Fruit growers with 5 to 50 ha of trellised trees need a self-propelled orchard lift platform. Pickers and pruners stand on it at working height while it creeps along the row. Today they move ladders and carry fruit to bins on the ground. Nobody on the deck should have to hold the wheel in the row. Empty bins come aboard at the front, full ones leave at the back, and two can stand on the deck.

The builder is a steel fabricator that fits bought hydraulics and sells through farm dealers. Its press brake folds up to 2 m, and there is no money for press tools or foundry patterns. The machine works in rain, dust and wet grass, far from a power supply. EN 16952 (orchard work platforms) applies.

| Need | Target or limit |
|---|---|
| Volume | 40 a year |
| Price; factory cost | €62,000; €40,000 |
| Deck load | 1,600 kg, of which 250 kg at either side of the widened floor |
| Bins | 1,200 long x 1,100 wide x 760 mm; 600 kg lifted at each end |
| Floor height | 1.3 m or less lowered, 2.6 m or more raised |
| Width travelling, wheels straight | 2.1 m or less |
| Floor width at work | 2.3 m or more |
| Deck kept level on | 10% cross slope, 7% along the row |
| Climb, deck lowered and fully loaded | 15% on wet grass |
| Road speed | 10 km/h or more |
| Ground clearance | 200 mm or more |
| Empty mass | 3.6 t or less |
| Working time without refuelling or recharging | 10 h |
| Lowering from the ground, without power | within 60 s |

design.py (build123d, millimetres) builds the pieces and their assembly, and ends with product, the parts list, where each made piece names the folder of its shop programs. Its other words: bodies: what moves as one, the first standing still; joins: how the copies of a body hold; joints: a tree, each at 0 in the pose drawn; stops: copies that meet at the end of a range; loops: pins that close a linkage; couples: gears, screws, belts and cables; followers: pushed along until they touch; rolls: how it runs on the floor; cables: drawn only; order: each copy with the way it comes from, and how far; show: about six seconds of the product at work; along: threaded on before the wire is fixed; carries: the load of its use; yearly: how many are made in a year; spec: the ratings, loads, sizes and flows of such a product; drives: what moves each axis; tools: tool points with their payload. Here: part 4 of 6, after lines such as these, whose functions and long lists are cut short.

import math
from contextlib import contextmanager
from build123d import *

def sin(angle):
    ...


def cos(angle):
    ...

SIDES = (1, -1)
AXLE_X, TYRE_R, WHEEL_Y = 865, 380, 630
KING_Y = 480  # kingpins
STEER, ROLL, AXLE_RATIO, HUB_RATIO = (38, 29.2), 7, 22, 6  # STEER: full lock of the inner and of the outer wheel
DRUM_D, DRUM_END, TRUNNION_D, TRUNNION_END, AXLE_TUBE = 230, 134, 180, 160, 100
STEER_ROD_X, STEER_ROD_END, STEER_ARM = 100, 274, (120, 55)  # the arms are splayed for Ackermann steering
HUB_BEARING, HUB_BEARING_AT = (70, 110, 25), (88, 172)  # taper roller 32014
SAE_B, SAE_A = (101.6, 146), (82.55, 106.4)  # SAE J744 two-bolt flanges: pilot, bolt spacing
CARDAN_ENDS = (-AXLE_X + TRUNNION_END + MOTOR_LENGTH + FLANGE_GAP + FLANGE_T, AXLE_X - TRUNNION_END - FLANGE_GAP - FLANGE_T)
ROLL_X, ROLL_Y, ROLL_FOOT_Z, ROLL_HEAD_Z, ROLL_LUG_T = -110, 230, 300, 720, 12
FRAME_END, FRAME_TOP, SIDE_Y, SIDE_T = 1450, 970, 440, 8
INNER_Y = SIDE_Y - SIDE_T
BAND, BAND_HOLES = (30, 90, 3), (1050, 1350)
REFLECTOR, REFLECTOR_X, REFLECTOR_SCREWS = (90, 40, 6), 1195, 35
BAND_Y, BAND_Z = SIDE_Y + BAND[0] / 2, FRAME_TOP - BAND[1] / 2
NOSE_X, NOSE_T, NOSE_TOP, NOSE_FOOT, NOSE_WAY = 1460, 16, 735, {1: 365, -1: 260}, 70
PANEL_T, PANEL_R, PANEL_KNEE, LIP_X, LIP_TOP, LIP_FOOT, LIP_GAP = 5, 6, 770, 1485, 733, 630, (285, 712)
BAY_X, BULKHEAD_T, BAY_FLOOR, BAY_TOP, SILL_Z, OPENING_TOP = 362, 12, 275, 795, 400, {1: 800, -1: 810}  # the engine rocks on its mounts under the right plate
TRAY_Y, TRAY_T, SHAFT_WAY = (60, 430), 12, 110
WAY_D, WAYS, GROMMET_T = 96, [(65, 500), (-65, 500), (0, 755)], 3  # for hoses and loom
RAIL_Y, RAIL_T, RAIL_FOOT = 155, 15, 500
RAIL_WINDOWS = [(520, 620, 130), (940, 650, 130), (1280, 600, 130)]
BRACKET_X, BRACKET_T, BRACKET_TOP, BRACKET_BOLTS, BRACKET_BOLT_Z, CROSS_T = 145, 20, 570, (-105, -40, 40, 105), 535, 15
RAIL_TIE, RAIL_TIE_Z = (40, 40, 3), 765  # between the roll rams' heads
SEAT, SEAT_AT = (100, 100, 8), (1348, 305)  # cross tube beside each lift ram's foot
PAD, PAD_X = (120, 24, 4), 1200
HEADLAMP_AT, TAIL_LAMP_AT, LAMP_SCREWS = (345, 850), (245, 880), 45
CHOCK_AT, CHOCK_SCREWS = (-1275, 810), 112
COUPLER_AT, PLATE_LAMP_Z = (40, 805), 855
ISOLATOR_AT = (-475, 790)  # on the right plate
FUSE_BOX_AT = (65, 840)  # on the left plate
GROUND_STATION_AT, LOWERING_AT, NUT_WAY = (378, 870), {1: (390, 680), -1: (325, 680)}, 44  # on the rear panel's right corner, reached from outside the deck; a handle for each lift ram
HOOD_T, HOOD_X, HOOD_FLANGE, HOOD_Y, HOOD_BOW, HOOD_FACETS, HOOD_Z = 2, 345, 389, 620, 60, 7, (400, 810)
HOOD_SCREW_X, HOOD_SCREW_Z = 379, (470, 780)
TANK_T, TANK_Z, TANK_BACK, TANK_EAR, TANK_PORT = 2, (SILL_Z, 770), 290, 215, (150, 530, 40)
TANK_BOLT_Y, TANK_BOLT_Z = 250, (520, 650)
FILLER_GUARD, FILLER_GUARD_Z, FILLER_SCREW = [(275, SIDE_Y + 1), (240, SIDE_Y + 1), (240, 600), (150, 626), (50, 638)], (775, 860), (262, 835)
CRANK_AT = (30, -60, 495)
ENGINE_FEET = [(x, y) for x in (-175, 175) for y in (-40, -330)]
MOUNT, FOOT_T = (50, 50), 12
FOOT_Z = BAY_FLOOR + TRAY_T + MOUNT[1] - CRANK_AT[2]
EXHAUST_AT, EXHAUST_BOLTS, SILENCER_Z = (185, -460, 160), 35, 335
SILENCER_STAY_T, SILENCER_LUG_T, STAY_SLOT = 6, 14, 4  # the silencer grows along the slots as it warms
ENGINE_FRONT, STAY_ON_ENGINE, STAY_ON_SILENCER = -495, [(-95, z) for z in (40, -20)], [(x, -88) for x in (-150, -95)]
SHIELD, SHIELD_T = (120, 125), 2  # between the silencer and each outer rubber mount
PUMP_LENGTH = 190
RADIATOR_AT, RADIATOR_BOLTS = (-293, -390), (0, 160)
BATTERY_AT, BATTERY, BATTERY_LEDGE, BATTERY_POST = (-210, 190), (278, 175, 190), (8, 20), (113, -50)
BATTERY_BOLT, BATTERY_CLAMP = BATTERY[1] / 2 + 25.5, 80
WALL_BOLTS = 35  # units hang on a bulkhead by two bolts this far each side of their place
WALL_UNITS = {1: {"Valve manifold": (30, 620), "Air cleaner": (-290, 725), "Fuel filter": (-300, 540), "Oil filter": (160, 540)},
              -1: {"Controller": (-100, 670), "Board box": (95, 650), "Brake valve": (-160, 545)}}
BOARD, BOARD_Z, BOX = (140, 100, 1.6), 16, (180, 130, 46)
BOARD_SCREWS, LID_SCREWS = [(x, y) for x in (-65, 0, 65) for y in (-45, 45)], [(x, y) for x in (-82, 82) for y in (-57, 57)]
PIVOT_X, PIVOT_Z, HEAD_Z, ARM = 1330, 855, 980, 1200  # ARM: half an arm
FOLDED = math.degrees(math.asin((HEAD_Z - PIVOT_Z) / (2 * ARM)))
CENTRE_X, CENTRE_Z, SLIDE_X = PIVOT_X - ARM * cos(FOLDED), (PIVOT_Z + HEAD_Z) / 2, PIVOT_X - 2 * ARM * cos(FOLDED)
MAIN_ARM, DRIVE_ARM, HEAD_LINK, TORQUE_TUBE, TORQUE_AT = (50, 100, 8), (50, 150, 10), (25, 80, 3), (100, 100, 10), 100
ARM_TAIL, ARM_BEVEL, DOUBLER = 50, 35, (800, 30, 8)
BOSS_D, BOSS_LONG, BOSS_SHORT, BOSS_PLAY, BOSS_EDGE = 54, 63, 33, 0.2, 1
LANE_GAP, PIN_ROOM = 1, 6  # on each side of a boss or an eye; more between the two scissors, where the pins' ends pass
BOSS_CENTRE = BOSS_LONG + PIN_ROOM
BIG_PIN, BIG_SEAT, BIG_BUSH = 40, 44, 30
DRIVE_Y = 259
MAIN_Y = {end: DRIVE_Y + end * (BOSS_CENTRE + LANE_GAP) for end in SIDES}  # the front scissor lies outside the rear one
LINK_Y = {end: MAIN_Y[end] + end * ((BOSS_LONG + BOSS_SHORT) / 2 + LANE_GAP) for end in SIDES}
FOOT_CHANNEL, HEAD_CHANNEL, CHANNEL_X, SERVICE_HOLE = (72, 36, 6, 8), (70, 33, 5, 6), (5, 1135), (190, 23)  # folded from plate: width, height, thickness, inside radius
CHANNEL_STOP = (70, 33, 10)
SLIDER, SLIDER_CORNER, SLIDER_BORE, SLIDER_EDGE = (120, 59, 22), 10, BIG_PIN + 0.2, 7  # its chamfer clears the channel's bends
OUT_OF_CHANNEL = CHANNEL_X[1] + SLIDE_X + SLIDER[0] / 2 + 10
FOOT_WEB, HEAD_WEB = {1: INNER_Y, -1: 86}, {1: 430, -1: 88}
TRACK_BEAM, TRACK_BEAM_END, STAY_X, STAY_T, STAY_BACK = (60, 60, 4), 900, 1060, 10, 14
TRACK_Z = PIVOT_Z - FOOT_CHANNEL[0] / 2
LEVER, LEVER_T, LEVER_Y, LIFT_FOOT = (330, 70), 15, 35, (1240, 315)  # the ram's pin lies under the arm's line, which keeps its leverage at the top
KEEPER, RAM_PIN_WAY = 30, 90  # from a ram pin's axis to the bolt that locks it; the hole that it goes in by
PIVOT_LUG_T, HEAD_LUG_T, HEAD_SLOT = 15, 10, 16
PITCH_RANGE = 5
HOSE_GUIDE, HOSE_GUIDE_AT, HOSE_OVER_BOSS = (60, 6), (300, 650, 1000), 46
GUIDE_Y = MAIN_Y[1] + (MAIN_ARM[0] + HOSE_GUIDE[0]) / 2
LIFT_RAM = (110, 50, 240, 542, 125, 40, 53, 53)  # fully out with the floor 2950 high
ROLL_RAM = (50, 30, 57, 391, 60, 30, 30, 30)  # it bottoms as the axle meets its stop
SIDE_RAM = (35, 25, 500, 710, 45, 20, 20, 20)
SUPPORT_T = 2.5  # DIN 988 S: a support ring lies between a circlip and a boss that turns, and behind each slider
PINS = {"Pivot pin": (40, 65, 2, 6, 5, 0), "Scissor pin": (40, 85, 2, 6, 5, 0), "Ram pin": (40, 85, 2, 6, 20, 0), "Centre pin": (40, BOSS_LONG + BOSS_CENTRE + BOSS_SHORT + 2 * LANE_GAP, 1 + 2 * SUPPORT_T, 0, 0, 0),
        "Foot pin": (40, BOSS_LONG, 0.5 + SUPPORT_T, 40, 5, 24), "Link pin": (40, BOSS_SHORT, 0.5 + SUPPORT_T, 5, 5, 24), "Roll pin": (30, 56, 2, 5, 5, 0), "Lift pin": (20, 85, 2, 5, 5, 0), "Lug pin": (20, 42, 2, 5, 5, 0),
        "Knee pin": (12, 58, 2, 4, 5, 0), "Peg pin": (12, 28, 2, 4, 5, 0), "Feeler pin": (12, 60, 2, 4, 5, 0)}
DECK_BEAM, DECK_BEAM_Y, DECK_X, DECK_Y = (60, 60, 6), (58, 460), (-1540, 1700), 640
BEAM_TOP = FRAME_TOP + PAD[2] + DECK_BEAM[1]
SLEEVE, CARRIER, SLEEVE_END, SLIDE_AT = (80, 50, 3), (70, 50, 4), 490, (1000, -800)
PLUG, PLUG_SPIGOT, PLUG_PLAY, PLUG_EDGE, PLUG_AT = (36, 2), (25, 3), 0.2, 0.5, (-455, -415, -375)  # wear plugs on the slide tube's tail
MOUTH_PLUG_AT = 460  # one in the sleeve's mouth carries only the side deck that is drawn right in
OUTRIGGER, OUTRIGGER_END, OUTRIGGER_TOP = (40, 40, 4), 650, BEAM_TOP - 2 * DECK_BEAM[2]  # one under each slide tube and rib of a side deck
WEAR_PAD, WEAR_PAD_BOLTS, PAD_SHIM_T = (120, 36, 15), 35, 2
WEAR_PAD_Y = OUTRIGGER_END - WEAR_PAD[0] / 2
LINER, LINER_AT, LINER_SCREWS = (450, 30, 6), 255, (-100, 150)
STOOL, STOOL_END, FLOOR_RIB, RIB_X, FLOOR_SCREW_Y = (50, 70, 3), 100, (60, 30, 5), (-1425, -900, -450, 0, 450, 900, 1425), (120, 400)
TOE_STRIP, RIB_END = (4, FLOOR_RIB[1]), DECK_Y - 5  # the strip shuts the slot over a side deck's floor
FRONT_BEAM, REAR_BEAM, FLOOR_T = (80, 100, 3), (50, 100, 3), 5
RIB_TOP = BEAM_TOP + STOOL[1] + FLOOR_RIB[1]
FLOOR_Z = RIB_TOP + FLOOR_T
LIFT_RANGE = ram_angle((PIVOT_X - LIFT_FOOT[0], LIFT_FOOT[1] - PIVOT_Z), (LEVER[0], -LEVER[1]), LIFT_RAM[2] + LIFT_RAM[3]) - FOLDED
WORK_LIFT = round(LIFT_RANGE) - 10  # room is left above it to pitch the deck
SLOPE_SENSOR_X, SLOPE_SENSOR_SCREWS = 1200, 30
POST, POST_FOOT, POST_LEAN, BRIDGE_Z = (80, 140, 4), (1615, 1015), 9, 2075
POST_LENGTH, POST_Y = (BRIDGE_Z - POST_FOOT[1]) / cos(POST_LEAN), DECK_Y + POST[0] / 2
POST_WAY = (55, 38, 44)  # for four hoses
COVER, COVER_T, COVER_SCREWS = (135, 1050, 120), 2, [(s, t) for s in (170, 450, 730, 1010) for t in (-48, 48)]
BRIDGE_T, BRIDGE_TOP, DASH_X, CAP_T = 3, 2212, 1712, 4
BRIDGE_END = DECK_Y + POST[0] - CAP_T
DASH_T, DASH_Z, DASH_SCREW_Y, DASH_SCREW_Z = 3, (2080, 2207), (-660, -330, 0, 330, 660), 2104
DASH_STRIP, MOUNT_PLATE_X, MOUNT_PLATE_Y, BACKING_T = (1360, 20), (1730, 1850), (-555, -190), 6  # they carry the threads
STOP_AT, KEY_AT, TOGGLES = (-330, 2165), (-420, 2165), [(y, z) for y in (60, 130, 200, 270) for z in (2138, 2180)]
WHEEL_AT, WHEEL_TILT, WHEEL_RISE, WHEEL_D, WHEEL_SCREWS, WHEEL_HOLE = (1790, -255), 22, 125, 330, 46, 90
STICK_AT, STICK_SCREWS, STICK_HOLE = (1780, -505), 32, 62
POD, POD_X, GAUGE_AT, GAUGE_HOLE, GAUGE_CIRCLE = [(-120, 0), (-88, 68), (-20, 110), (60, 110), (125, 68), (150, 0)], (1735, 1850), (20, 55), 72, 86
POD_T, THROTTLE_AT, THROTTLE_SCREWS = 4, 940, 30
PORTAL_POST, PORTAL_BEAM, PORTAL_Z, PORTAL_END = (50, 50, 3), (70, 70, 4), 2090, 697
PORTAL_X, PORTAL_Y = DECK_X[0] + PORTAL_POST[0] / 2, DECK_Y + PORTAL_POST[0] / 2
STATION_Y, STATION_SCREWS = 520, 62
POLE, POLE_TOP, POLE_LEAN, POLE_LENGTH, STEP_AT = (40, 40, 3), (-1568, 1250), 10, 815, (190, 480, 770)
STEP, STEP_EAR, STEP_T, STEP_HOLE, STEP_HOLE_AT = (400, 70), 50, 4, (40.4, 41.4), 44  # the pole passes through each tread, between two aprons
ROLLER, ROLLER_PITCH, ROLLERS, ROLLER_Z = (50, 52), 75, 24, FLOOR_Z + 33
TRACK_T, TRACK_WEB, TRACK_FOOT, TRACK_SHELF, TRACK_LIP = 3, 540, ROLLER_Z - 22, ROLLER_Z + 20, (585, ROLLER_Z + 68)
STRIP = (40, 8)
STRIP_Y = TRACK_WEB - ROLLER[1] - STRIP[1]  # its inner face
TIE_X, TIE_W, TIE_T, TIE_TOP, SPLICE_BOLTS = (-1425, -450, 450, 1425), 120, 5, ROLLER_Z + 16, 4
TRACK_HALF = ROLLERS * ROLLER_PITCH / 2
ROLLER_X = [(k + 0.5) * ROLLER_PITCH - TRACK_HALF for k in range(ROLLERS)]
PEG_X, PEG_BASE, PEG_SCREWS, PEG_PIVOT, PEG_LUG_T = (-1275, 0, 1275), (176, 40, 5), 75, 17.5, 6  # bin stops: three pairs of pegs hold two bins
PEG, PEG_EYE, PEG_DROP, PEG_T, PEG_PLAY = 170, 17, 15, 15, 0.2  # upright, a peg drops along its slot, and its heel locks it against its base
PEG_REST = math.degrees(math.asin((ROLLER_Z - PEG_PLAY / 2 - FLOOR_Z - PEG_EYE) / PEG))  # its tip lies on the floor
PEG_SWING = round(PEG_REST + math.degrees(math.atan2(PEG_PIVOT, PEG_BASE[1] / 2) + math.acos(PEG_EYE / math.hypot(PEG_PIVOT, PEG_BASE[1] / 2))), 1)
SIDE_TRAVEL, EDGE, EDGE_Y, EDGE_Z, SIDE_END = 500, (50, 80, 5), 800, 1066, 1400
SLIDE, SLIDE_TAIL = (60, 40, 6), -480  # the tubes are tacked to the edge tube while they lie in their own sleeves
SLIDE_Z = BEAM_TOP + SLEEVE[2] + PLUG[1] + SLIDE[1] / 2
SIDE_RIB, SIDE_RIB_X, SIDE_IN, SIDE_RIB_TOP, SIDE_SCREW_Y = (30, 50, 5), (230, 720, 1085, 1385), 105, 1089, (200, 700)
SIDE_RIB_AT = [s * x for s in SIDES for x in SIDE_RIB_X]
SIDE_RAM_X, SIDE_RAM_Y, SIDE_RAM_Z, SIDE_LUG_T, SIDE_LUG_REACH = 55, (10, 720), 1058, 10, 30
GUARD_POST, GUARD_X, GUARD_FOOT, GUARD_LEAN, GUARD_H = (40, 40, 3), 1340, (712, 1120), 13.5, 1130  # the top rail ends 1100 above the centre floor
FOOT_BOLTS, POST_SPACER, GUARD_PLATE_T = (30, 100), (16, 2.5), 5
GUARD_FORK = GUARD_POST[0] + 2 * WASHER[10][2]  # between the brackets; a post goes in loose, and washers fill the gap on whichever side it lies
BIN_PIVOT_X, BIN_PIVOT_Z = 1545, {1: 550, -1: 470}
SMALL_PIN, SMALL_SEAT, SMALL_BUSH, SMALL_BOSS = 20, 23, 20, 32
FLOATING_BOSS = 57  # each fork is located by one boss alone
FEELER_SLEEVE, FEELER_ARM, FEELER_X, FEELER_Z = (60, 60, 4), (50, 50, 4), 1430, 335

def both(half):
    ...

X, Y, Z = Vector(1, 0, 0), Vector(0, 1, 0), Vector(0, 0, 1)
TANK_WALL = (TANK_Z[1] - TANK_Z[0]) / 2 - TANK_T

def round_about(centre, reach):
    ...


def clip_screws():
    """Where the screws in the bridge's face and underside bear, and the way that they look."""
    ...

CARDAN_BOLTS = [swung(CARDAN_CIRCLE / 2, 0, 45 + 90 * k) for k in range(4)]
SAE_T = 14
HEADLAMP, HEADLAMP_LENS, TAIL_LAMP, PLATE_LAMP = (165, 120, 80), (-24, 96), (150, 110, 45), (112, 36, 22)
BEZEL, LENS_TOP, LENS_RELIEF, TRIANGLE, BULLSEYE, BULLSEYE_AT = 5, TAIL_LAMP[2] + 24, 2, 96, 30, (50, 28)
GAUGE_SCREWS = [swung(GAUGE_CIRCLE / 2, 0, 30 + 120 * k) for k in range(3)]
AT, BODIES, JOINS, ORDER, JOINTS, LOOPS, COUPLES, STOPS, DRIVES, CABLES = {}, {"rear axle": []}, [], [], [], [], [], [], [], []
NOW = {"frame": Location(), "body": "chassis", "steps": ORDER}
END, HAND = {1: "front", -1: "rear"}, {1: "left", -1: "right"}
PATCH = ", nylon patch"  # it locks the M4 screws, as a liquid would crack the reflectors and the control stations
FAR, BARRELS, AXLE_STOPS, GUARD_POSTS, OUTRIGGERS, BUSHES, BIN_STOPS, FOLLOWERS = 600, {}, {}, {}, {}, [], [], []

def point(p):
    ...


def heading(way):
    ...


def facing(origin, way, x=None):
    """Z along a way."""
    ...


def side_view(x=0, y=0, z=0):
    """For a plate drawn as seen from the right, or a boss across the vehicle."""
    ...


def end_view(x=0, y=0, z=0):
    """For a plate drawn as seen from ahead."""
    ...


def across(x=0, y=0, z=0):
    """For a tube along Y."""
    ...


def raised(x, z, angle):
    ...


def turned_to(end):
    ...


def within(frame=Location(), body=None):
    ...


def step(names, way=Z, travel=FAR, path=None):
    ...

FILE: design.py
@contextmanager
def group(name, way=Z, travel=FAR, path=None):
    """What is put inside is built aside, and then comes in as one."""
    outer, NOW["steps"] = NOW["steps"], []
    yield
    outer.append({"group": name, "steps": NOW["steps"]})
    NOW["steps"] = outer
    step(["@" + name], way, travel, path)


def lay(piece, *places, body=None, **joins):
    names = [f"{piece}-{len(AT.get(piece, [])) + k + 1}" for k in range(len(places))]
    AT.setdefault(piece, []).extend(NOW["frame"] * place for place in places)
    BODIES.setdefault(body or NOW["body"], []).extend(names)
    JOINS.extend([name, other, kind] for kind, others in joins.items() for name in names for other in others)
    return names


def put(piece, *places, way=Z, travel=FAR, path=None, **words):
    names = lay(piece, *places, **words)
    step(names, way, travel, path)
    return names


def screws(size, way, *heads, body=None, then=(), lock=", thread lock"):
    """Screws whose heads bear at these points and look along a way; then: their further way out."""
    travel = int(size.split("x")[-1]) + 2
    return put(size + lock, *[facing(head, way) for head in heads], way=way, travel=travel, path=then and [way * travel, *then], body=body)


def bolted(d, length, grip, way, *heads):
    screws(f"Bolt M{d}x{length}", way, *heads, lock="")
    put(f"Lock nut M{d}", *[facing(Vector(head) - way * grip, -way) for head in heads], way=-way, travel=length - grip + 2)


def pinned(name, middle, way, body=None, then=(), keeper=None):
    """A pin about its grip's middle, its head toward a way, and its circlips; keeper: the way to the bolt that locks it."""
    d, grip, play, head = PINS[name][:4]
    seat = Vector(middle) + way * (grip / 2 + play / 2 * (not head))
    put(name, facing(seat, way, keeper), way=way, travel=grip + 12, path=then and [way * (grip + 12), *then], body=body)
    for at, side in [(seat - way * (grip + play), -way)] + [(seat, way)] * (not head):
        put(f"{'Support' if play > SUPPORT_T else 'Shim'} ring {d}", facing(Vector(middle) + side * grip / 2, side), way=side, travel=10, path=head and then and [side * 10, *then], body=body)
        put(f"Circlip {d}", facing(at, side), way=side, travel=8, body=body)
    if keeper:
        screws("Bolt M8x20", way, seat + way * head + keeper * KEEPER, body=body)


def bushed(boss, arm, *centres):
    """Bosses welded across an arm. Their bushes wait until the frame is welded, bored and coated."""
    length, bush, width = {"Arm boss": (BOSS_LONG, "Scissor bush", BIG_BUSH), "Centre boss": (BOSS_CENTRE, "Scissor bush", BIG_BUSH), "Short boss": (BOSS_SHORT, "Scissor bush", BIG_BUSH),
                           "Lift boss": (BOSS_LONG, "Lift bush", SMALL_BUSH), "Floating boss": (FLOATING_BOSS, "Lift bush", SMALL_BUSH)}[boss]
    for centre in centres:
        seat = put(boss, side_view(*centre), way=Y, travel=80, weld=arm)
        for s in SIDES if length > 2 * width else (1,):
            BUSHES.append((bush, NOW["frame"] * facing(Vector(centre) + Y * s * (length / 2 - 1.5), -Y * s), width, seat))
    return seat


def press_bushes():
    while BUSHES:
        bush, place, width, seat = BUSHES.pop(0)
        with within(NOW["frame"].inverse() * place):
            put(bush, Pos(), way=-Z, travel=width + 5, press=seat)


def joint(name, kind, on, moves, at, axis, **words):
    JOINTS.append({"name": name, "type": kind, "on": on, "moves": moves, "at": point(at), "axis": heading(axis), **words})


def hinge(body, on, at, axis, name=None, **words):
    joint(name or body, "hinge", on, body, at, axis, **words)


def loop(first, second, at, axis, **words):
    LOOPS.append({"between": [first, second], "at": point(at), "axis": heading(axis), **words})


def drive(name, by, rated, peak, speed, **words):
    """Only the rear axle has a true brake; a ram is held by the oil that its valve shuts in"""
    DRIVES.append({"joint": name, "by": by, "rated": rated, "peak": peak, "speed": speed, "brake": True, **words})


def ram_places(ram, base, head, axis):
    line = Vector(head) - Vector(base)
    barrel = facing(base, line, Vector(axis).cross(line))
    return barrel, barrel * Pos(0, 0, line.length - ram[3])


def swinging_ram(piece, ram, name, on, works, base, head, axis, way, travel=FAR):
    """A ram pinned between two bodies."""
    barrel, rod_place = ram_places(ram, base, head, axis)
    parts = lay(piece + " barrel", barrel, body=name + " barrel") + lay(piece + " rod", rod_place, body=name + " rod")
    step(parts, way, travel)
    BARRELS[name] = NOW["frame"] * barrel
    hinge(name + " barrel", on, base, axis)
    joint(name + " rod", "slide", name + " barrel", name + " rod", base, (Vector(head) - Vector(base)).normalized())
    loop(name + " rod", works, head, axis)
    return parts


def sliding_ram(piece, ram, on, works, base, head, axis, way, travel=FAR):
    barrel, rod_place = ram_places(ram, base, head, axis)
    parts = lay(piece + " barrel", barrel, body=on) + lay(piece + " rod", rod_place, body=works)
    step(parts, way, travel)
    return parts


def stopped_channel(piece, at, inner_end, way, weld):
    """A slider's channel, shut at its inner end."""
    track = put(piece, at, way=way, weld=weld)
    put("Channel stop", at * end_view(inner_end * (CHANNEL_X[1] - CHANNEL_X[0] + CHANNEL_STOP[2]) / 2, 0, CHANNEL_STOP[1] / 2), way=way, travel=100, weld=track)


def build_chassis():
    wall_x, middle = BAY_X + BULKHEAD_T / 2, sum(CHANNEL_X) / 2
    walls = put("Front bulkhead", end_view(wall_x))
    trays = put("Engine tray", Pos(0, 0, BAY_FLOOR), way=-X, weld=walls) + put("Battery tray", Pos(0, 0, BAY_FLOOR), way=-X, weld=walls)
    walls += put("Rear bulkhead", turned_to(-1) * end_view(wall_x), way=-X, weld=trays)
    rails, noses = {}, []
    for end, wall in zip(SIDES, walls):
        with within(turned_to(end)):
            rails[end] = put("Inner rail", *[side_view(y=s * RAIL_Y) for s in SIDES], way=X, weld=[wall])
            put("Cross plate", *[end_view(AXLE_X + s * (BRACKET_X + (BRACKET_T + CROSS_T) / 2), 0, BRACKET_BOLT_Z) for s in SIDES], way=-Z, weld=rails[end])
            with group(END[end] + " ram seat", -Z):
                seat = put("Ram seat", across(SEAT_AT[0], 0, SEAT_AT[1]), weld=rails[end])
                for s in SIDES:
                    put("Seat lug", side_view(LIFT_FOOT[0], s * LEVER_Y, LIFT_FOOT[1]), way=Y * s, weld=seat)
            for s, rail in zip(SIDES, rails[end]):
                bushed("Short boss", [rail], (PIVOT_X, s * RAIL_Y, PIVOT_Z))
                put("Roll lug", *[facing((AXLE_X + ROLL_X + k * (16 + ROLL_LUG_T / 2), s * ROLL_Y, ROLL_HEAD_Z), X * s, Y * s) for k in SIDES], way=Y * s, weld=[rail])
                AXLE_STOPS[end, s] = put("Axle stop", side_view(AXLE_X, s * RAIL_Y), way=-Z, weld=[rail])
            put("Rail tie", across(AXLE_X + ROLL_X, 0, RAIL_TIE_Z), weld=rails[end])
            noses += put(END[end].title() + " nose plate", end_view(NOSE_X - NOSE_T / 2), way=X, weld=rails[end])
    for s, rail in zip(SIDES, rails[1]):
        beam = put("Track beam", Pos(0, s * (FOOT_WEB[-1] - TRACK_BEAM[0] / 2), TRACK_Z + TRACK_BEAM[1] / 2), weld=walls)
        stay = put("Track stay", facing((STAY_X, 0, 0), X * s, Y * s), weld=[rail])
        stopped_channel("Foot channel", facing((middle, s * FOOT_WEB[-1], PIVOT_Z), Y * s), -1, Z, beam + stay)
    sides, bands = [], []
    for s in SIDES:
        with group(HAND[s] + " chassis side", Y * s):
            plate = put(HAND[s].title() + " side plate", side_view(y=s * INNER_Y), weld=walls + noses)
            stopped_channel("Foot channel", facing((-middle, s * FOOT_WEB[1], PIVOT_Z), -Y * s), 1, -Y * s, plate)
            band = put("Band", turned_to(s) * Pos(0, BAND_Y, BAND_Z), way=Y * s, weld=plate)
            for end in SIDES:
                put("Band cap", end_view(end * (FRAME_END - CAP_T / 2), s * BAND_Y, BAND_Z), way=X * end, weld=band)
            sides += plate
            bands += band
    for end in SIDES:
        put(END[end].title() + " panel", turned_to(end) * side_view(), way=X * end, weld=sides)
    put("Feeler sleeve", across(FEELER_X, 0, FEELER_Z), way=-Z, weld=rails[1] + noses[:1])
    press_bushes()
    return walls, noses, bands

def trim_chassis(walls, noses, bands):
    for s, band in zip(SIDES, bands):
        put("Rest pad", *[Pos(end * PAD_X, s * BAND_Y, FRAME_TOP + PAD[2] / 2) for end in SIDES], glue=[band])
        put("Reflector", *[facing((end * REFLECTOR_X, s * (SIDE_Y + BAND[0]), BAND_Z), Y * s) for end in SIDES], way=Y * s)
        screws("Button screw M4x12", Y * s, *[(end * REFLECTOR_X + k * REFLECTOR_SCREWS, s * (SIDE_Y + BAND[0] + REFLECTOR[2]), BAND_Z) for end in SIDES for k in SIDES], lock=PATCH)
        put("Wheel chock", facing((CHOCK_AT[0], s * SIDE_Y, CHOCK_AT[1]), Y * s), way=Y * s)
        screws("Button screw M6x12", Y * s, *[(CHOCK_AT[0] + k * CHOCK_SCREWS, s * (SIDE_Y + 4), CHOCK_AT[1]) for k in SIDES])
    for end, wall, nose in zip(SIDES, walls, noses):
        with within(turned_to(end)):
            put("Bulkhead grommet", *[end_view(BAY_X + BULKHEAD_T, y, z) for y, z in WAYS], path=[X * 30, Z * -800], press=[wall])
            if end > 0:
                put("Nose grommet", facing((NOSE_X - NOSE_T, 0, BIN_PIVOT_Z[end] + 70), -X), path=[X * -30, Z * FAR], press=[nose])
            y, z = HEADLAMP_AT if end > 0 else TAIL_LAMP_AT
            for s in SIDES:
                at = facing((FRAME_END, s * y, z), X, Y * s if end > 0 else Y)
                if end > 0:
                    step(lay("Headlamp", at) + lay("Headlamp lens", at * Pos(HEADLAMP_LENS[0], 0, HEADLAMP[2] - 10)) + lay("Indicator lens", at), X)
                else:
                    step(lay("Tail lamp", at) + lay("Tail lens", at) + lay("Tail indicator", at * Pos(s * BULLSEYE_AT[0], BULLSEYE_AT[1], LENS_TOP + LENS_RELIEF)), X)
                screws("Button screw M6x16", -X, *[(FRAME_END - PANEL_T, s * y + k * LAMP_SCREWS, z) for k in SIDES])
            if end < 0:
                put("Hose coupler", *[end_view(FRAME_END, s * COUPLER_AT[0], COUPLER_AT[1]) for s in SIDES], way=X)
                put("Panel nut", *[end_view(FRAME_END - PANEL_T, s * COUPLER_AT[0], COUPLER_AT[1]) for s in SIDES], way=-X, travel=20)
                put("Plate lamp", end_view(FRAME_END, 0, PLATE_LAMP_Z), way=X)
                screws("Button screw M6x16", -X, *[(FRAME_END - PANEL_T, k * LAMP_SCREWS, PLATE_LAMP_Z) for k in SIDES])


def fit_station(box, head):
    step(lay(box, Pos()) + lay(head, Pos(-25, 0, 48)))
    screws("Button screw M4x8", Z, *[(s * STATION_SCREWS, 0, 3) for s in SIDES], lock=PATCH)


def fit_ground_controls():
    """What is reached from the ground, with the deck up or down and the engine dead."""
    with within(turned_to(-1) * facing((FRAME_END, *GROUND_STATION_AT), X, -Z)):
        fit_station("Ground station", "Ground stop head")
    for at in LOWERING_AT.values():
        with within(turned_to(-1) * end_view(LIP_X + PANEL_T / 2, *at)):
            put("Lowering handle", Pos())
            put("Panel nut", Pos(0, 0, -PANEL_T), way=-Z, travel=60)
    with within(facing((FUSE_BOX_AT[0], SIDE_Y, FUSE_BOX_AT[1]), Y)):
        put("Post grommet", facing((0, 0, -SIDE_T), -Z), way=-Z, travel=100, press=["Left side plate-1"])
        put("Fuse box", Pos())
        screws("Bolt M8x20", -Z, *[(s * WALL_BOLTS, 0, -SIDE_T) for s in SIDES])
    with within(side_view(ISOLATOR_AT[0], -INNER_Y, ISOLATOR_AT[1])):
        put("Isolator", Pos(), path=[Z * -60, Y * -800])
        put("Panel nut", facing((0, 0, SIDE_T), -Z))
        put("Isolator key", Pos())
        NOW["steps"][-1]["turn"] = {"at": point((0, 0, 0)), "axis": heading(Z), "angle": 90}


def build_axle(end):
    axle, rod_body, hubs, steering = END[end] + " axle", END[end] + " steering rod", {}, END[end] + " steering"
    swing, lock = "front axle swing" if end > 0 else "side levelling", [-STEER[end < 0], STEER[end > 0]]
    with within(turned_to(end) * Pos(AXLE_X, 0, TYRE_R)):
        if end < 0:  # the chassis leans on the rear axle
            hinge("chassis", axle, (0, 0, 0), X * end, swing, range=[-ROLL, ROLL])
        with group(axle, -Z, 800):
            housing, shafts = lay("Axle housing", Pos(), body=axle), lay("Half shafts", Pos(), body=END[end] + " half shafts")
            gear, steering_rod = lay(END[end].title() + " pinion", Pos(), body="drive line"), lay("Steering rod", Pos(STEER_ROD_X, 0, 0), body=rod_body)
            parts = housing + shafts + gear + steering_rod
            hinge(END[end] + " half shafts", axle, (0, 0, 0), Y * end)
            joint(rod_body, "slide", axle, rod_body, (STEER_ROD_X, 0, 0), Y)
            for s in SIDES:
                corner = f"{END[end]} {HAND[s * end]}"
                with within(Rot(X=90 - 90 * s)):
                    arm, eye = Vector(STEER_ARM[0], KING_Y + STEER_ARM[1]), Vector(STEER_ROD_X, STEER_ROD_END)
                    races = [Pos(0, KING_Y + HUB_BEARING_AT[0], 0), Pos(0, KING_Y + HUB_BEARING_AT[1] + HUB_BEARING[2], 0) * Rot(X=180)]
                    hubs[corner] = lay("Hub", Pos(0, KING_Y, 0), body=corner + " wheel")
                    parts += lay("Knuckle", Pos(0, KING_Y, 0), body=corner + " knuckle") + lay("Bearing cone", *races, body=corner + " knuckle")
                    parts += hubs[corner] + lay("Bearing cup", *races, body=corner + " wheel") + lay("Tie rod", facing(eye, Z, arm - eye), body=corner + " tie rod")
                    hinge(corner + " knuckle", axle, (0, KING_Y, 0), Z * s, **({"name": steering, "range": lock} if s * end < 0 else {}))  # the steering rod drives both knuckles; the axis is named at the right one
                    hinge(corner + " tie rod", rod_body, eye, Z)
                    loop(corner + " tie rod", corner + " knuckle", arm, Z)
                    hinge(corner + " wheel", corner + " knuckle", (0, WHEEL_Y, 0), Y * s * end)
            step(parts)
            STOPS.extend({"joint": swing, "at": s * ROLL, "between": housing + AXLE_STOPS[end, s]} for s in SIDES)
            STOPS.extend({"joint": steering, "at": at, "between": steering_rod + housing} for at in lock)
            drive(steering, housing + steering_rod, 1650, 2000, 19)
            for s in SIDES:
                with group(f"{axle} bracket {HAND[s]}", X * s, 100):
                    bracket = put("Axle bracket", end_view(s * BRACKET_X))
                    put("Trunnion bush", end_view(s * BRACKET_X - BRACKET_T / 2), way=X, travel=30, press=bracket)
            if end < 0:
                at = Pos(-TRUNNION_END, 0, 0) * Rot(Z=180)
                motor = lay("Motor case", at, body=axle) + lay("Motor shaft", at, body="drive line")
                step(motor, -X, 100)
                screws("Bolt M12x35", -X, *[(-TRUNNION_END - SAE_T, s * SAE_B[1] / 2, 0) for s in SIDES], body=axle)
                hinge("drive line", axle, (0, 0, 0), X)
                drive("rear right wheel", motor, 4200, 5200, 500)  # the torque of all four wheels together
            for s in SIDES:
                foot = (ROLL_X, s * ROLL_Y, ROLL_FOOT_Z - TYRE_R)
                ram = swinging_ram("Roll ram", ROLL_RAM, f"{END[end]} {HAND[s * end]} roll ram", axle, "chassis", foot, (*foot[:2], ROLL_HEAD_Z - TYRE_R), X * s, Z, 100)
                pinned("Roll pin", foot, -X, axle)
            if end > 0:  # it follows the ground while the deck is down; with the deck up its rams hold it, and move only in step with the rear ones
                hinge(axle, "chassis", (0, 0, 0), X, swing, range=[-ROLL, ROLL])
            drive(swing, ram, 11000, 13300, 2)  # both rams together; one is named
        for s in SIDES:
            screws("Bolt M16x35", X * s, *[(s * (BRACKET_X + BRACKET_T / 2 + CROSS_T), y, BRACKET_BOLT_Z - TYRE_R) for y in BRACKET_BOLTS], then=[X * s * 30, Z * -FAR * end])
            pinned("Roll pin", (ROLL_X, s * ROLL_Y, ROLL_HEAD_Z - TYRE_R), -X)
    half_shafts = END[end] + " half shafts"
    gears = lambda follows, leads, ratio, pair: COUPLES.append({"follows": follows, "drive": leads, "ratio": ratio, "between": pair, "unit": True})
    for corner, hub in hubs.items():
        if corner == "rear right":
            gears(half_shafts, corner + " wheel", HUB_RATIO, shafts + hub)
        else:
            gears(corner + " wheel", half_shafts, 1 / HUB_RATIO, hub + shafts)
    if end < 0:
        gears("drive line", half_shafts, AXLE_RATIO / HUB_RATIO, gear + shafts)
    else:
        gears(half_shafts, "drive line", HUB_RATIO / AXLE_RATIO, shafts + gear)


def build_drive_line():
    for end in (-1, 1):
        build_axle(end)
    with within(body="drive line"):
        put("Cardan shaft", Pos(sum(CARDAN_ENDS) / 2, 0, TYRE_R), way=-Z)
        for s, x in zip(SIDES, CARDAN_ENDS):
            for side in SIDES:
                screws("Bolt M8x20", X * s, *[(x + s * 8, y, TYRE_R + z) for y, z in CARDAN_BOLTS if y * side > 0], then=[Y * 60 * side, Z * -FAR])


def build_engine_bay():
    floor = BAY_FLOOR + TRAY_T
    put("Battery", Pos(*BATTERY_AT, floor), path=[Z * 130, Y * FAR])
    for s in SIDES:
        put("Battery clamp", facing((BATTERY_AT[0], BATTERY_AT[1] + s * BATTERY_BOLT, floor), X * s, Y * s), travel=FAR // 2)
        screws("Bolt M8x12", Z, (BATTERY_AT[0], BATTERY_AT[1] + s * BATTERY_BOLT, floor + 3))
    for end in SIDES:
        with group(("fuel", "oil")[end < 0] + " tank", Y), within(Pos(0, 0, sum(TANK_Z) / 2) * Rot(Y=90 - 90 * end)):
            shell = put("Tank shell", Pos())
            shell += put("Tank back", Pos(), way=-X, weld=shell)
            put("Tank socket", facing((TANK_PORT[0], TANK_BACK - TANK_T / 2, 0), -Y), way=-Y, weld=shell[1:])
            for s in SIDES:
                plate = put("Tank end", Pos(0, 0, s * (TANK_WALL + TANK_T / 2)), way=Z * s, weld=shell)
                put("Filler neck" if s == end else "Tank socket", facing((*TANK_PORT[:2], s * (TANK_WALL + TANK_T)), Z * s), way=Z * s, weld=plate)
        screws("Bolt M8x12", -X * end, *[(end * (BAY_X - TANK_T), TANK_BOLT_Y, z) for z in TANK_BOLT_Z])
    put("Filler guard", Pos(), way=Y)
    screws("Button screw M6x8", Y, *[(s * FILLER_SCREW[0], SIDE_Y + TANK_T, FILLER_SCREW[1]) for s in SIDES])
    for end, units in WALL_UNITS.items():
        with within(turned_to(end)):
            for name, (y, z) in sorted(units.items(), key=lambda unit: -end * unit[1][0]):
                at = facing((BAY_X, y, z), -X, -Y)
                if name == "Board box":
                    with group("board box", -Y * end, 900), within(at):
                        put(name, Pos())
                        put("Valve board", Pos(0, 0, BOARD_Z))
                        screws("Cap screw M3x8", Z, *[(*xy, BOARD_Z + BOARD[2]) for xy in BOARD_SCREWS])
                        put("Board box lid", Pos(0, 0, BOX[2]))
                        screws("Button screw M4x12", Z, *[(*xy, BOX[2] + 4) for xy in LID_SCREWS], lock=PATCH)
                else:
                    put(name, at, way=-Y * end, travel=900)
                screws("Bolt M8x20" if name == "Board box" else "Bolt M8x25", X, *[(BAY_X + BULKHEAD_T, y + s * WALL_BOLTS, z) for s in SIDES],
                       then=[X * 4 + Y * 45] * (name == "Valve manifold") + [Z * -FAR] * (end > 0 or abs(y) > RAIL_Y))
    with group("power unit", -Y, 1000), within(Pos(CRANK_AT)):
        put("Engine", Pos())
        put("Engine mount", *[Pos(x, y, FOOT_Z - MOUNT[1]) for x, y in ENGINE_FEET], way=-Z)
        screws("Bolt M10x25", Z, *[(x, y, FOOT_Z + FOOT_T) for x, y in ENGINE_FEET])
        put("Piston pump", Pos(), way=Y)
        screws("Bolt M12x35", Y, *[(s * SAE_B[1] / 2, SAE_T, 0) for s in SIDES])
        put("Gear pump", Pos(0, PUMP_LENGTH, 0), way=Y)
        screws("Bolt M10x30", Y, *[(0, PUMP_LENGTH + SAE_T, s * SAE_A[1] / 2) for s in SIDES])
    feet = [Vector(CRANK_AT[0] + x, CRANK_AT[1] + y, BAY_FLOOR) for x, y in ENGINE_FEET]
    put("Heat shield", *[facing(foot, -X, -Y) for foot in feet[1::2]], way=-Z)
    screws("Bolt M10x25", -Z, *feet[::2], *[foot - Z * SHIELD_T for foot in feet[1::2]])
    put("Radiator", Pos(*RADIATOR_AT, floor), way=-Y)
    screws("Bolt M8x25", -Z, *[(RADIATOR_AT[0], RADIATOR_AT[1] + y, BAY_FLOOR) for y in RADIATOR_BOLTS])
    with within(Pos(CRANK_AT) * Pos(EXHAUST_AT)):
        put("Silencer", Pos(), way=-Y)
        screws("Bolt M8x20", -Z, *[(0, s * EXHAUST_BOLTS, -8) for s in SIDES])
    with within(Pos(CRANK_AT)):
        put("Silencer stay", side_view(y=ENGINE_FRONT), way=-Y)
        screws("Bolt M8x20", -Y, *[(x, ENGINE_FRONT - SILENCER_STAY_T, z) for x, z in STAY_ON_ENGINE + STAY_ON_SILENCER])
    with group("hood", -Y):
        put("Hood top", Pos(0, 0, HOOD_Z[1]), weld=put("Hood", Pos()))
    screws("Button screw M6x10", -Y, *[(s * HOOD_SCREW_X, -SIDE_Y - HOOD_T, z) for s in SIDES for z in HOOD_SCREW_Z])


def slider_pin(name, end, side, x, y, z, arm, track):
    """A pin fast in an arm's end, with the slider on its stub. Rings behind the slider, none to two, suit it to the channels as they were welded."""
    way, (_, grip, _, collar, _, _) = Y * side * end, PINS[name]
    pinned(name, (x, y, z), way)
    shoulder = Vector(x, y, z) + way * (grip / 2 + collar)
    at = shoulder + way * (SUPPORT_T + SLIDER[2] / 2)
    put(f"Support ring {BIG_PIN}", facing(shoulder, way), way=way, travel=40)
    put("Slider", facing(at, way), way=way, travel=40, body=arm + " slider")
    joint(arm + " slider", "slide", track, arm + " slider", at, X)
    loop(arm, arm + " slider", at, Y)


def build_drive_frame(end):
    frame, folded = END[end] + " drive frame", raised(PIVOT_X, PIVOT_Z, 180 - FOLDED)
    hinge(frame, "chassis", (PIVOT_X, 0, PIVOT_Z), Y, **({"name": "deck lift", "range": [0, round(LIFT_RANGE, 1)], "after": {"deck pitch": 0}} if end > 0 else {}))
    with group(frame, Z, 800), within(body=frame):
        with within(folded):
            beam = put("Torque tube", across(TORQUE_AT))
            for s in SIDES:
                put("Ram lever", side_view(y=s * LEVER_Y), way=Y * s, weld=beam)
                put("Pivot lug", *[side_view(y=s * RAIL_Y + k * (BOSS_SHORT / 2 + LANE_GAP + PIVOT_LUG_T / 2)) for k in SIDES], way=-X, weld=beam)
                with group(f"{frame} {HAND[s]} arm", Y * s):
                    bushed("Arm boss", put("Drive arm", Pos(0, s * DRIVE_Y, 0), weld=beam), (ARM, s * DRIVE_Y, 0))
        press_bushes()
        foot, head = (LIFT_FOOT[0], 0, LIFT_FOOT[1]), (folded * Pos(LEVER[0], 0, LEVER[1])).position
        ram = swinging_ram("Lift ram", LIFT_RAM, END[end] + " lift ram", "chassis", frame, foot, head, -Y, -Z)
        pinned("Ram pin", head, Y, keeper=Vector(cos(FOLDED), 0, -sin(FOLDED)))
    pinned("Ram pin", foot, Y, keeper=X)
    for s in SIDES:
        pinned("Pivot pin", (PIVOT_X, s * RAIL_Y, PIVOT_Z), Y * s, frame)
    if end > 0:
        drive("deck lift", ram, 76000, 91500, 2.6)  # both lift rams at 150 and 180 bar, the mean over the arc; the front one is named
    else:
        drive("deck pitch", ram, 24500, 29500, 2, **{"with": "deck lift"})


def build_main_arms(end):
    for s in SIDES:
        arm, y = f"{END[end]} {HAND[s * end]} arm", s * MAIN_Y[end]
        hinge(arm, END[end] + " drive frame", (CENTRE_X, y, CENTRE_Z), Y)
        with group(arm, path=[X * -OUT_OF_CHANNEL, Z * 400]), within(body=arm):
            with within(raised(CENTRE_X, CENTRE_Z, FOLDED)):
                tube_copy = put("Main arm", Pos(0, y, 0))
                for k in SIDES:
                    put("Arm doubler", Pos(0, y, k * (MAIN_ARM[1] + DOUBLER[2]) / 2), way=Z * k, weld=tube_copy)
                bushed("Arm boss", tube_copy, *[(x, y, 0) for x in both(ARM)])
                bushed("Centre boss", tube_copy, (0, y - s * end * PIN_ROOM / 2, 0))
                for x in HOSE_GUIDE_AT if end > 0 else ():
                    guide = put("Hose guide", facing((x, y + s * MAIN_ARM[0] / 2, 0), X, Y * s), way=Y * s, weld=tube_copy)
                    put("Post grommet", end_view(x + HOSE_GUIDE[1] / 2, s * GUIDE_Y), way=X, travel=20, press=guide)
            press_bushes()
            slider_pin("Foot pin", end, s, SLIDE_X, y, PIVOT_Z, arm, "chassis")


def build_scissors():
    with within(turned_to(-1)):
        build_drive_frame(-1)
        build_main_arms(-1)
    build_main_arms(1)
    build_drive_frame(1)


def build_bridge(front_beam):
    posts, frames = [], {s: facing((POST_FOOT[0], s * POST_Y, POST_FOOT[1]), (-cos(POST_LEAN), 0, sin(POST_LEAN)), (sin(POST_LEAN), 0, cos(POST_LEAN))) for s in SIDES}
    for s in SIDES:
        posts += put(HAND[s].title() + " bridge post", frames[s], way=Y * s, weld=front_beam)
    with group("bridge beam"):
        beam = put("Bridge beam", Pos(), weld=posts)
        put("Dash strip", end_view(DASH_X + BRIDGE_T, 0, DASH_SCREW_Z), way=Y, travel=1500, weld=beam)
        put("Mount plate", Pos(0, 0, BRIDGE_TOP - BRIDGE_T - BACKING_T), way=-Y, weld=beam)
    for s in SIDES:
        put("Bridge cap", side_view(y=s * (BRIDGE_END + CAP_T / 2)), way=Y * s, weld=beam)
    cowl = put("Pod cowl", end_view(sum(POD_X) / 2, 0, BRIDGE_TOP), weld=beam)
    put("Pod front", end_view(POD_X[1] + POD_T / 2, 0, BRIDGE_TOP), weld=beam + cowl)
    put("Pod face", end_view(POD_X[0] - POD_T / 2, 0, BRIDGE_TOP), weld=beam + cowl)
    return frames


def build_portal(rear_beam):
    posts = [put("Portal post", facing((PORTAL_X, s * PORTAL_Y, 0), -X, Z), way=Y * s, weld=rear_beam)[0] for s in SIDES]
    top = PORTAL_Z + PORTAL_BEAM[1] / 2
    beam = put("Portal beam", across(PORTAL_X, 0, top), weld=posts)
    for s in SIDES:
        put("Portal cap", side_view(PORTAL_X, s * (PORTAL_END + CAP_T / 2), top), way=Y * s, weld=beam)
    lug = put("Ladder lug", side_view(y=PORTAL_Y), way=-X, weld=posts[:1])
    down_the_pole = Pos(0, PORTAL_Y, 0) * raised(*POLE_TOP, 270 - POLE_LEAN)
    with group("ladder", -X):
        pole = put("Ladder pole", down_the_pole, weld=lug)
        for s in STEP_AT:
            at = (down_the_pole * Pos(s, 0, 0)).position + X * STEP_HOLE_AT
            tread = put("Ladder step", facing(at, -X, -Y), way=Vector(-sin(POLE_LEAN), 0, -cos(POLE_LEAN)), travel=POLE_LENGTH, weld=pole)
            with within(down_the_pole):
                for k, back in ((1, POLE[1] / 2), (-1, -POLE[1] / 2 - STEP_T)):
                    put("Step apron", across(s + (STEP_T / 2 - back * sin(POLE_LEAN)) / cos(POLE_LEAN), 0, back), way=X, travel=100, weld=tread + pole)


def side_lugs(y, x_dir, x, to):
    return put("Side ram lug", *[facing((x, y, SIDE_RAM_Z + k * (SIDE_RAM[6] / 2 + LANE_GAP + SIDE_LUG_T / 2)), Z, x_dir) for k in SIDES], way=-x_dir, travel=60, weld=to)


def line_sleeve():
    """In a sleeve's frame: a slide tube touches nothing but acetal"""
    middle = (SLIDE[0] / 2 + SLEEVE[0] / 2 - SLEEVE[2]) / 2  # of the gap beside the tube
    put("Wear plug", Pos(MOUTH_PLUG_AT, 0, SLEEVE[2] - SLEEVE[1] / 2), path=[Z * (PLUG_SPIGOT[1] + 1), X * 80])
    for s in SIDES:
        put("Sleeve liner", facing((LINER_AT, s * (middle + LINER[2] / 2), 0), -Y * s, X * s), way=X, travel=SLEEVE_END)
        screws("Button screw M6x8", Y * s, *[(LINER_AT + s * x, s * SLEEVE[0] / 2, 0) for x in LINER_SCREWS])


def build_deck():
    beam_z, sleeve_z, middle = BEAM_TOP - DECK_BEAM[1] / 2, BEAM_TOP + SLEEVE[1] / 2, sum(CHANNEL_X) / 2
    hinge("deck", "front right arm", (PIVOT_X, 0, HEAD_Z), Y)
    with group("deck", Z, 600), within(body="deck"):
        front_beam = put("Front beam", across(DECK_X[1] - FRONT_BEAM[0] / 2, 0, BEAM_TOP + FRONT_BEAM[1] / 2))
        beams = put("Deck beam", *[Pos(0, s * y, beam_z) for y in DECK_BEAM_Y for s in SIDES], way=-Z, weld=front_beam)
        rear_beam = put("Rear beam", across(DECK_X[0] + REAR_BEAM[0] / 2, 0, BEAM_TOP + REAR_BEAM[1] / 2), weld=beams)
        sleeves = [turned_to(s) * across(x, 0, sleeve_z) for s in SIDES for x in SLIDE_AT]
        put("Sleeve", *sleeves, weld=beams)
        put("Sensor plate", Pos(SLOPE_SENSOR_X, 0, BEAM_TOP), weld=beams[:2])
        ribs = []
        for x in RIB_X:
            stool = put("Stool", across(x, 0, BEAM_TOP + STOOL[1] / 2), weld=beams[:2])
            for s in SIDES if x == 0 else ():
                side_lugs(s * SIDE_RAM_Y[0], -X * s, s * SIDE_RAM_X, stool)
            ribs += put("Floor rib", across(x, 0, RIB_TOP - FLOOR_RIB[1] / 2), weld=stool)
        for s, beam in zip(SIDES, beams[2:]):
            with within(turned_to(s)):
                put("Toe strip", Pos(0, RIB_END + TOE_STRIP[0] / 2, RIB_TOP - TOE_STRIP[1] / 2), way=Y, weld=ribs)
                OUTRIGGERS[s] = put("Outrigger", *[across(x, 0, OUTRIGGER_TOP - OUTRIGGER[1] / 2) for x in (*SLIDE_AT, *SIDE_RIB_AT)], way=Y, weld=[beam])
        for end in SIDES:
            with within(turned_to(end)):
                with group(END[end] + " head carrier"):  # its lugs are reamed in line before it is laid on the beams
                    carrier = put("Head carrier", across(PIVOT_X, 0, BEAM_TOP + CARRIER[1] / 2), weld=beams)
                    put("Head lug" if end > 0 else "Slotted lug", *[side_view(PIVOT_X, s * MAIN_Y[end] + k * (BOSS_LONG / 2 + LANE_GAP + HEAD_LUG_T / 2), HEAD_Z) for s in SIDES for k in SIDES], way=-Z, weld=carrier)
                for s in SIDES:
                    stopped_channel("Head channel", facing((-middle, s * HEAD_WEB[end], HEAD_Z), -Y * s * end), 1, -Z, [beams[2 * (end > 0) + (s * end < 0)]])
        posts = build_bridge(front_beam)
        build_portal(rear_beam)
        for sleeve in sleeves:
            with within(sleeve):
                line_sleeve()
        for end in SIDES:
            with within(turned_to(end)):
                for s in SIDES:
                    link, y = f"{END[end]} {HAND[s * end]} head link", s * LINK_Y[end]
                    # The deck pitches when the rear ram runs further than the front one. No hinge lies on that axis, so it is named at an idle knee, which turns twice as far
                    hinge(link, END[end] + " drive frame", (CENTRE_X, y, CENTRE_Z), Y,
                          **({"name": "deck pitch", "range": [-2 * PITCH_RANGE, 2 * PITCH_RANGE], "after": {"deck lift": WORK_LIFT}} if (end, s) == (1, -1) else {}))
                    with group(link, path=[X * -OUT_OF_CHANNEL, Z * -400]), within(body=link):
                        with within(raised(CENTRE_X, CENTRE_Z, 180 - FOLDED) * Rot(X=180)):
                            bushed("Short boss", put("Head link", Pos(0, -y, 0)), (0, -y, 0), (ARM, -y, 0))
                        press_bushes()
                        slider_pin("Link pin", end, s, SLIDE_X, y, HEAD_Z, link, "deck")
    for end in SIDES:
        with within(turned_to(end)):
            for s in SIDES:
                arm, head, window = f"{END[end]} {HAND[s * end]} arm", (PIVOT_X, s * MAIN_Y[end], HEAD_Z), RAIL_WINDOWS[0]
                pinned("Centre pin", (CENTRE_X, s * (DRIVE_Y + end * (PINS["Centre pin"][1] - BOSS_LONG) / 2), CENTRE_Z), Y * s * end, END[end] + " drive frame",
                       [Y * s * -45, X * (window[0] - CENTRE_X), Z * (window[1] - CENTRE_Z), Y * s * FAR] * (end < 0))
                pinned("Scissor pin", head, -Y * s * end, "deck" if end > 0 else arm, [X * -100, Z * FAR])
                if arm != "front right arm":
                    loop("deck", arm, head, Y, **({"type": "slot", "along": heading(X)} if end < 0 else {}))
    return posts


def build_side_deck(side):
    body, top = HAND[side] + " side deck", SIDE_RIB_TOP + FLOOR_T
    joint(body, "slide", "deck", body, (0, EDGE_Y, EDGE_Z), Y, range=[0, SIDE_TRAVEL])
    base, head = [(SIDE_RAM_X, y, SIDE_RAM_Z) for y in SIDE_RAM_Y]
    with group(body, Y, 1400), within(body=body):
        edge = put("Edge tube", Pos(0, EDGE_Y - EDGE[0] / 2, EDGE_Z))
        for s in SIDES:
            out = Vector(s, 1).normalized()
            put("Edge cap", facing(Vector(s * (SIDE_END - EDGE[0] / 2), EDGE_Y - EDGE[0] / 2, EDGE_Z) + out * CAP_T / 2, out, Z.cross(out)), way=out, weld=edge)
        slides = put("Slide tube", *[across(x, 0, SLIDE_Z) for x in SLIDE_AT], way=-Y, weld=edge)
        put("Side rib", *[across(x, 0, SIDE_RIB_TOP - SIDE_RIB[1] / 2) for x in SIDE_RIB_AT], way=-Y, weld=edge)
        side_lugs(SIDE_RAM_Y[1], Y, SIDE_RAM_X, edge)
        put("Guard bracket", *[end_view(s * GUARD_X + k * (GUARD_FORK + GUARD_PLATE_T) / 2) for s in SIDES for k in SIDES], weld=edge)
        for x, slide in zip(SLIDE_AT, slides):  # the sleeve's roof shuts it in
            put("Wear plug", *[Pos(x, y, SLIDE_Z + SLIDE[1] / 2) for y in PLUG_AT], rests=[slide])
        drive(body, sliding_ram("Side ram", SIDE_RAM, "deck", body, base, head, Z, -Y, 100), 3300, 3800, 100)  # pulling, at 70 bar and at the port relief
        pinned("Lug pin", head, Z)
        put("Side floor", Pos(0, 0, SIDE_RIB_TOP), way=-Y)
        screws("Button screw M5x10", Z, *[(x, y, top) for x in SIDE_RIB_AT for y in SIDE_SCREW_Y])
    pinned("Lug pin", base, Z, "deck")
    with within(body="deck"):  # the slide tubes ride on their pads; the ribs hang just clear of theirs, and never leave them
        for x, outrigger in zip((*SLIDE_AT, *SIDE_RIB_AT), OUTRIGGERS[side]):
            shim = PAD_SHIM_T * (x in SLIDE_AT)
            aside = [X * math.copysign(50, (abs(x) - 900) * x * (-1 if shim else 1)), Z * -100]
            if shim:
                put("Pad shim", across(x, WEAR_PAD_Y, OUTRIGGER_TOP), path=aside)
            put("Wear pad", across(x, WEAR_PAD_Y, OUTRIGGER_TOP + shim), path=aside, rests=[] if shim else [outrigger])  # its rib shuts it in
            screws("Bolt M8x50", -Z, *[(x, WEAR_PAD_Y + s * WEAR_PAD_BOLTS, OUTRIGGER_TOP - OUTRIGGER[1]) for s in SIDES])


def build_bin_stop(name, x):
    """Its peg lies on the floor while bins roll by; turned up, it drops and locks in their way, until it is lifted again."""
    pivot = Vector(x, STRIP_Y - PEG_BASE[2] - PEG_PIVOT, ROLLER_Z)
    BIN_STOPS.append(name)
    joint(name, "turn-slide", "deck", name, pivot, -Z, about=heading(-X), range={"slide": [0, PEG_DROP], "turn": [0, PEG_SWING]})
    with group(name, -Y, 100):
        base = put("Peg base", side_view(x, STRIP_Y - PEG_BASE[2] / 2, ROLLER_Z))
        put("Peg lug", *[end_view(*(pivot + X * k * (PINS["Peg pin"][1] - PEG_LUG_T) / 2)) for k in SIDES], way=-Y, weld=base)
        peg = put("Bin peg", end_view(*pivot) * Rot(Z=180 + PEG_REST), way=-Y, body=name)
        pinned("Peg pin", pivot, X)
    screws("Bolt M8x12", -Y, *[(x + k * PEG_SCREWS, STRIP_Y - PEG_BASE[2], ROLLER_Z) for k in SIDES])
    STOPS.extend({"joint": name + ".turn", "at": at, "between": peg + other} for at, other in ((0, ["Centre floor-1"]), (PEG_SWING, base)))
    FOLLOWERS.append({"joint": name + ".slide", "between": peg + [f"Peg pin-{len(BIN_STOPS)}"], "toward": 1})  # it hangs on its pin by its weight

def build_track():
    inner, outer = TRACK_WEB - ROLLER[1], TRACK_WEB + TRACK_T
    rollers = [end * TRACK_HALF + x for end in SIDES for x in ROLLER_X]
    tied = [x for x in rollers if any(abs(x - tie) < TIE_W / 2 for tie in TIE_X)]
    spliced = [x for x in rollers if abs(x) < SPLICE_BOLTS * ROLLER_PITCH / 2]
    for side in SIDES:
        with within(turned_to(side)):
            with group(HAND[side] + " roller rail", Z, 250):
                put("Splice plate", side_view(0, outer + TIE_T / 2, ROLLER_Z))
                put("Roller rail", *[Pos(end * TRACK_HALF, 0, 0) for end in SIDES], way=-Y)
                for k, x in enumerate(TIE_X):
                    with group(f"{HAND[side]} track tie {k + 1}", -Z):
                        put("Strip foot", side_view(x, STRIP_Y - TIE_T / 2, ROLLER_Z), weld=put("Track tie", Pos(x, 0, 0)))
                put("Track roller", *[facing((x, inner, ROLLER_Z), Y) for x in rollers])
                put("Roller strip", *[facing((end * TRACK_HALF, STRIP_Y + STRIP[1] / 2, ROLLER_Z), -Y * end, X * end) for end in SIDES])
                screws("Bolt M8x65", Y, *[(x, outer, ROLLER_Z) for x in rollers if x not in tied + spliced])
                screws("Bolt M8x70", Y, *[(x, outer + TIE_T, ROLLER_Z) for x in spliced])
                screws("Bolt M8x80", Y, *[(x, outer + TIE_T, ROLLER_Z) for x in tied])
                for k, x in enumerate(PEG_X):
                    build_bin_stop(f"{HAND[side]} bin stop {k + 1}", x)
            screws("Button screw M5x16", Z, *[(x, y, FLOOR_Z + TIE_T) for x in TIE_X for y in FLOOR_SCREW_Y])


def build_controls(posts):
    dash = DASH_X - DASH_T
    for out, heads in clip_screws():
        screws("Button screw M5x10", out, *heads)
    with group("dashboard", -X):
        put("Dash panel", end_view(dash))
        for head, name, (y, z) in (("Stop head", "Stop body", STOP_AT), ("Key", "Key switch", KEY_AT)):
            step(lay(name, facing((dash, y, z), -X)) + lay(head, facing((dash, y, z), -X)), -X)
            put("Panel nut", facing((DASH_X, y, z), -X), way=X)
        put("Toggle switch", *[facing((dash, y, z), -X) for y, z in TOGGLES], way=X)
        put("Toggle nut", *[facing((dash, y, z), -X) for y, z in TOGGLES], way=-X)
    screws("Button screw M5x12", -X, *[(dash, y, DASH_SCREW_Z) for y in DASH_SCREW_Y])
    at = facing((POD_X[0] - POD_T, GAUGE_AT[0], BRIDGE_TOP + GAUGE_AT[1]), -X, -Y)
    step(lay("Gauge", at) + lay("Gauge face", at), -X)
    with within(at):
        screws("Button screw M4x8", Z, *[(*xy, 3) for xy in GAUGE_SCREWS], lock=PATCH)
    with within(Pos(*WHEEL_AT, BRIDGE_TOP)):
        step(lay("Steering unit", Pos()) + lay("Steering wheel", Rot(Y=-WHEEL_TILT), body="steering wheel"))
        hinge("steering wheel", "deck", (0, 0, 0), (-sin(WHEEL_TILT), 0, cos(WHEEL_TILT)), holds_by="hand")
        screws("Button screw M6x16", Z, *[(*xy, 5) for xy in round_about((0, 0), WHEEL_SCREWS)])
    with within(Pos(*STICK_AT, BRIDGE_TOP)):
        step(lay("Joystick base", Pos()) + lay("Joystick collar", Pos()) + lay("Joystick grip", Pos()))
        screws("Button screw M6x16", Z, *[(*xy, 4) for xy in round_about((0, 0), STICK_SCREWS)])
    for s, post in posts.items():
        with within(post):
            put("Post grommet", facing((POST_WAY[0], -s * POST[0] / 2, POST_WAY[1]), -Y * s), way=-Y * s, travel=100, press=[HAND[s].title() + " bridge post-1"])
            put("Post cover", side_view(y=-s * (POST[0] + COVER_T) / 2), way=-Y * s, travel=100)
            screws("Button screw M4x8", -Y * s, *[(x, -s * (POST[0] / 2 + COVER_T), z) for x, z in COVER_SCREWS], lock=PATCH)
    with within(posts[-1] * Pos(THROTTLE_AT, 0, POST[1] / 2)):
        put("Hand throttle", Pos(), travel=100)
        screws("Button screw M4x8", Z, *[(s * THROTTLE_SCREWS, 0, 4) for s in SIDES], lock=PATCH)
    with within(end_view(PORTAL_X + PORTAL_BEAM[0] / 2, STATION_Y, PORTAL_Z + PORTAL_BEAM[1] / 2)):
        fit_station("Rear station", "Rear stop head")
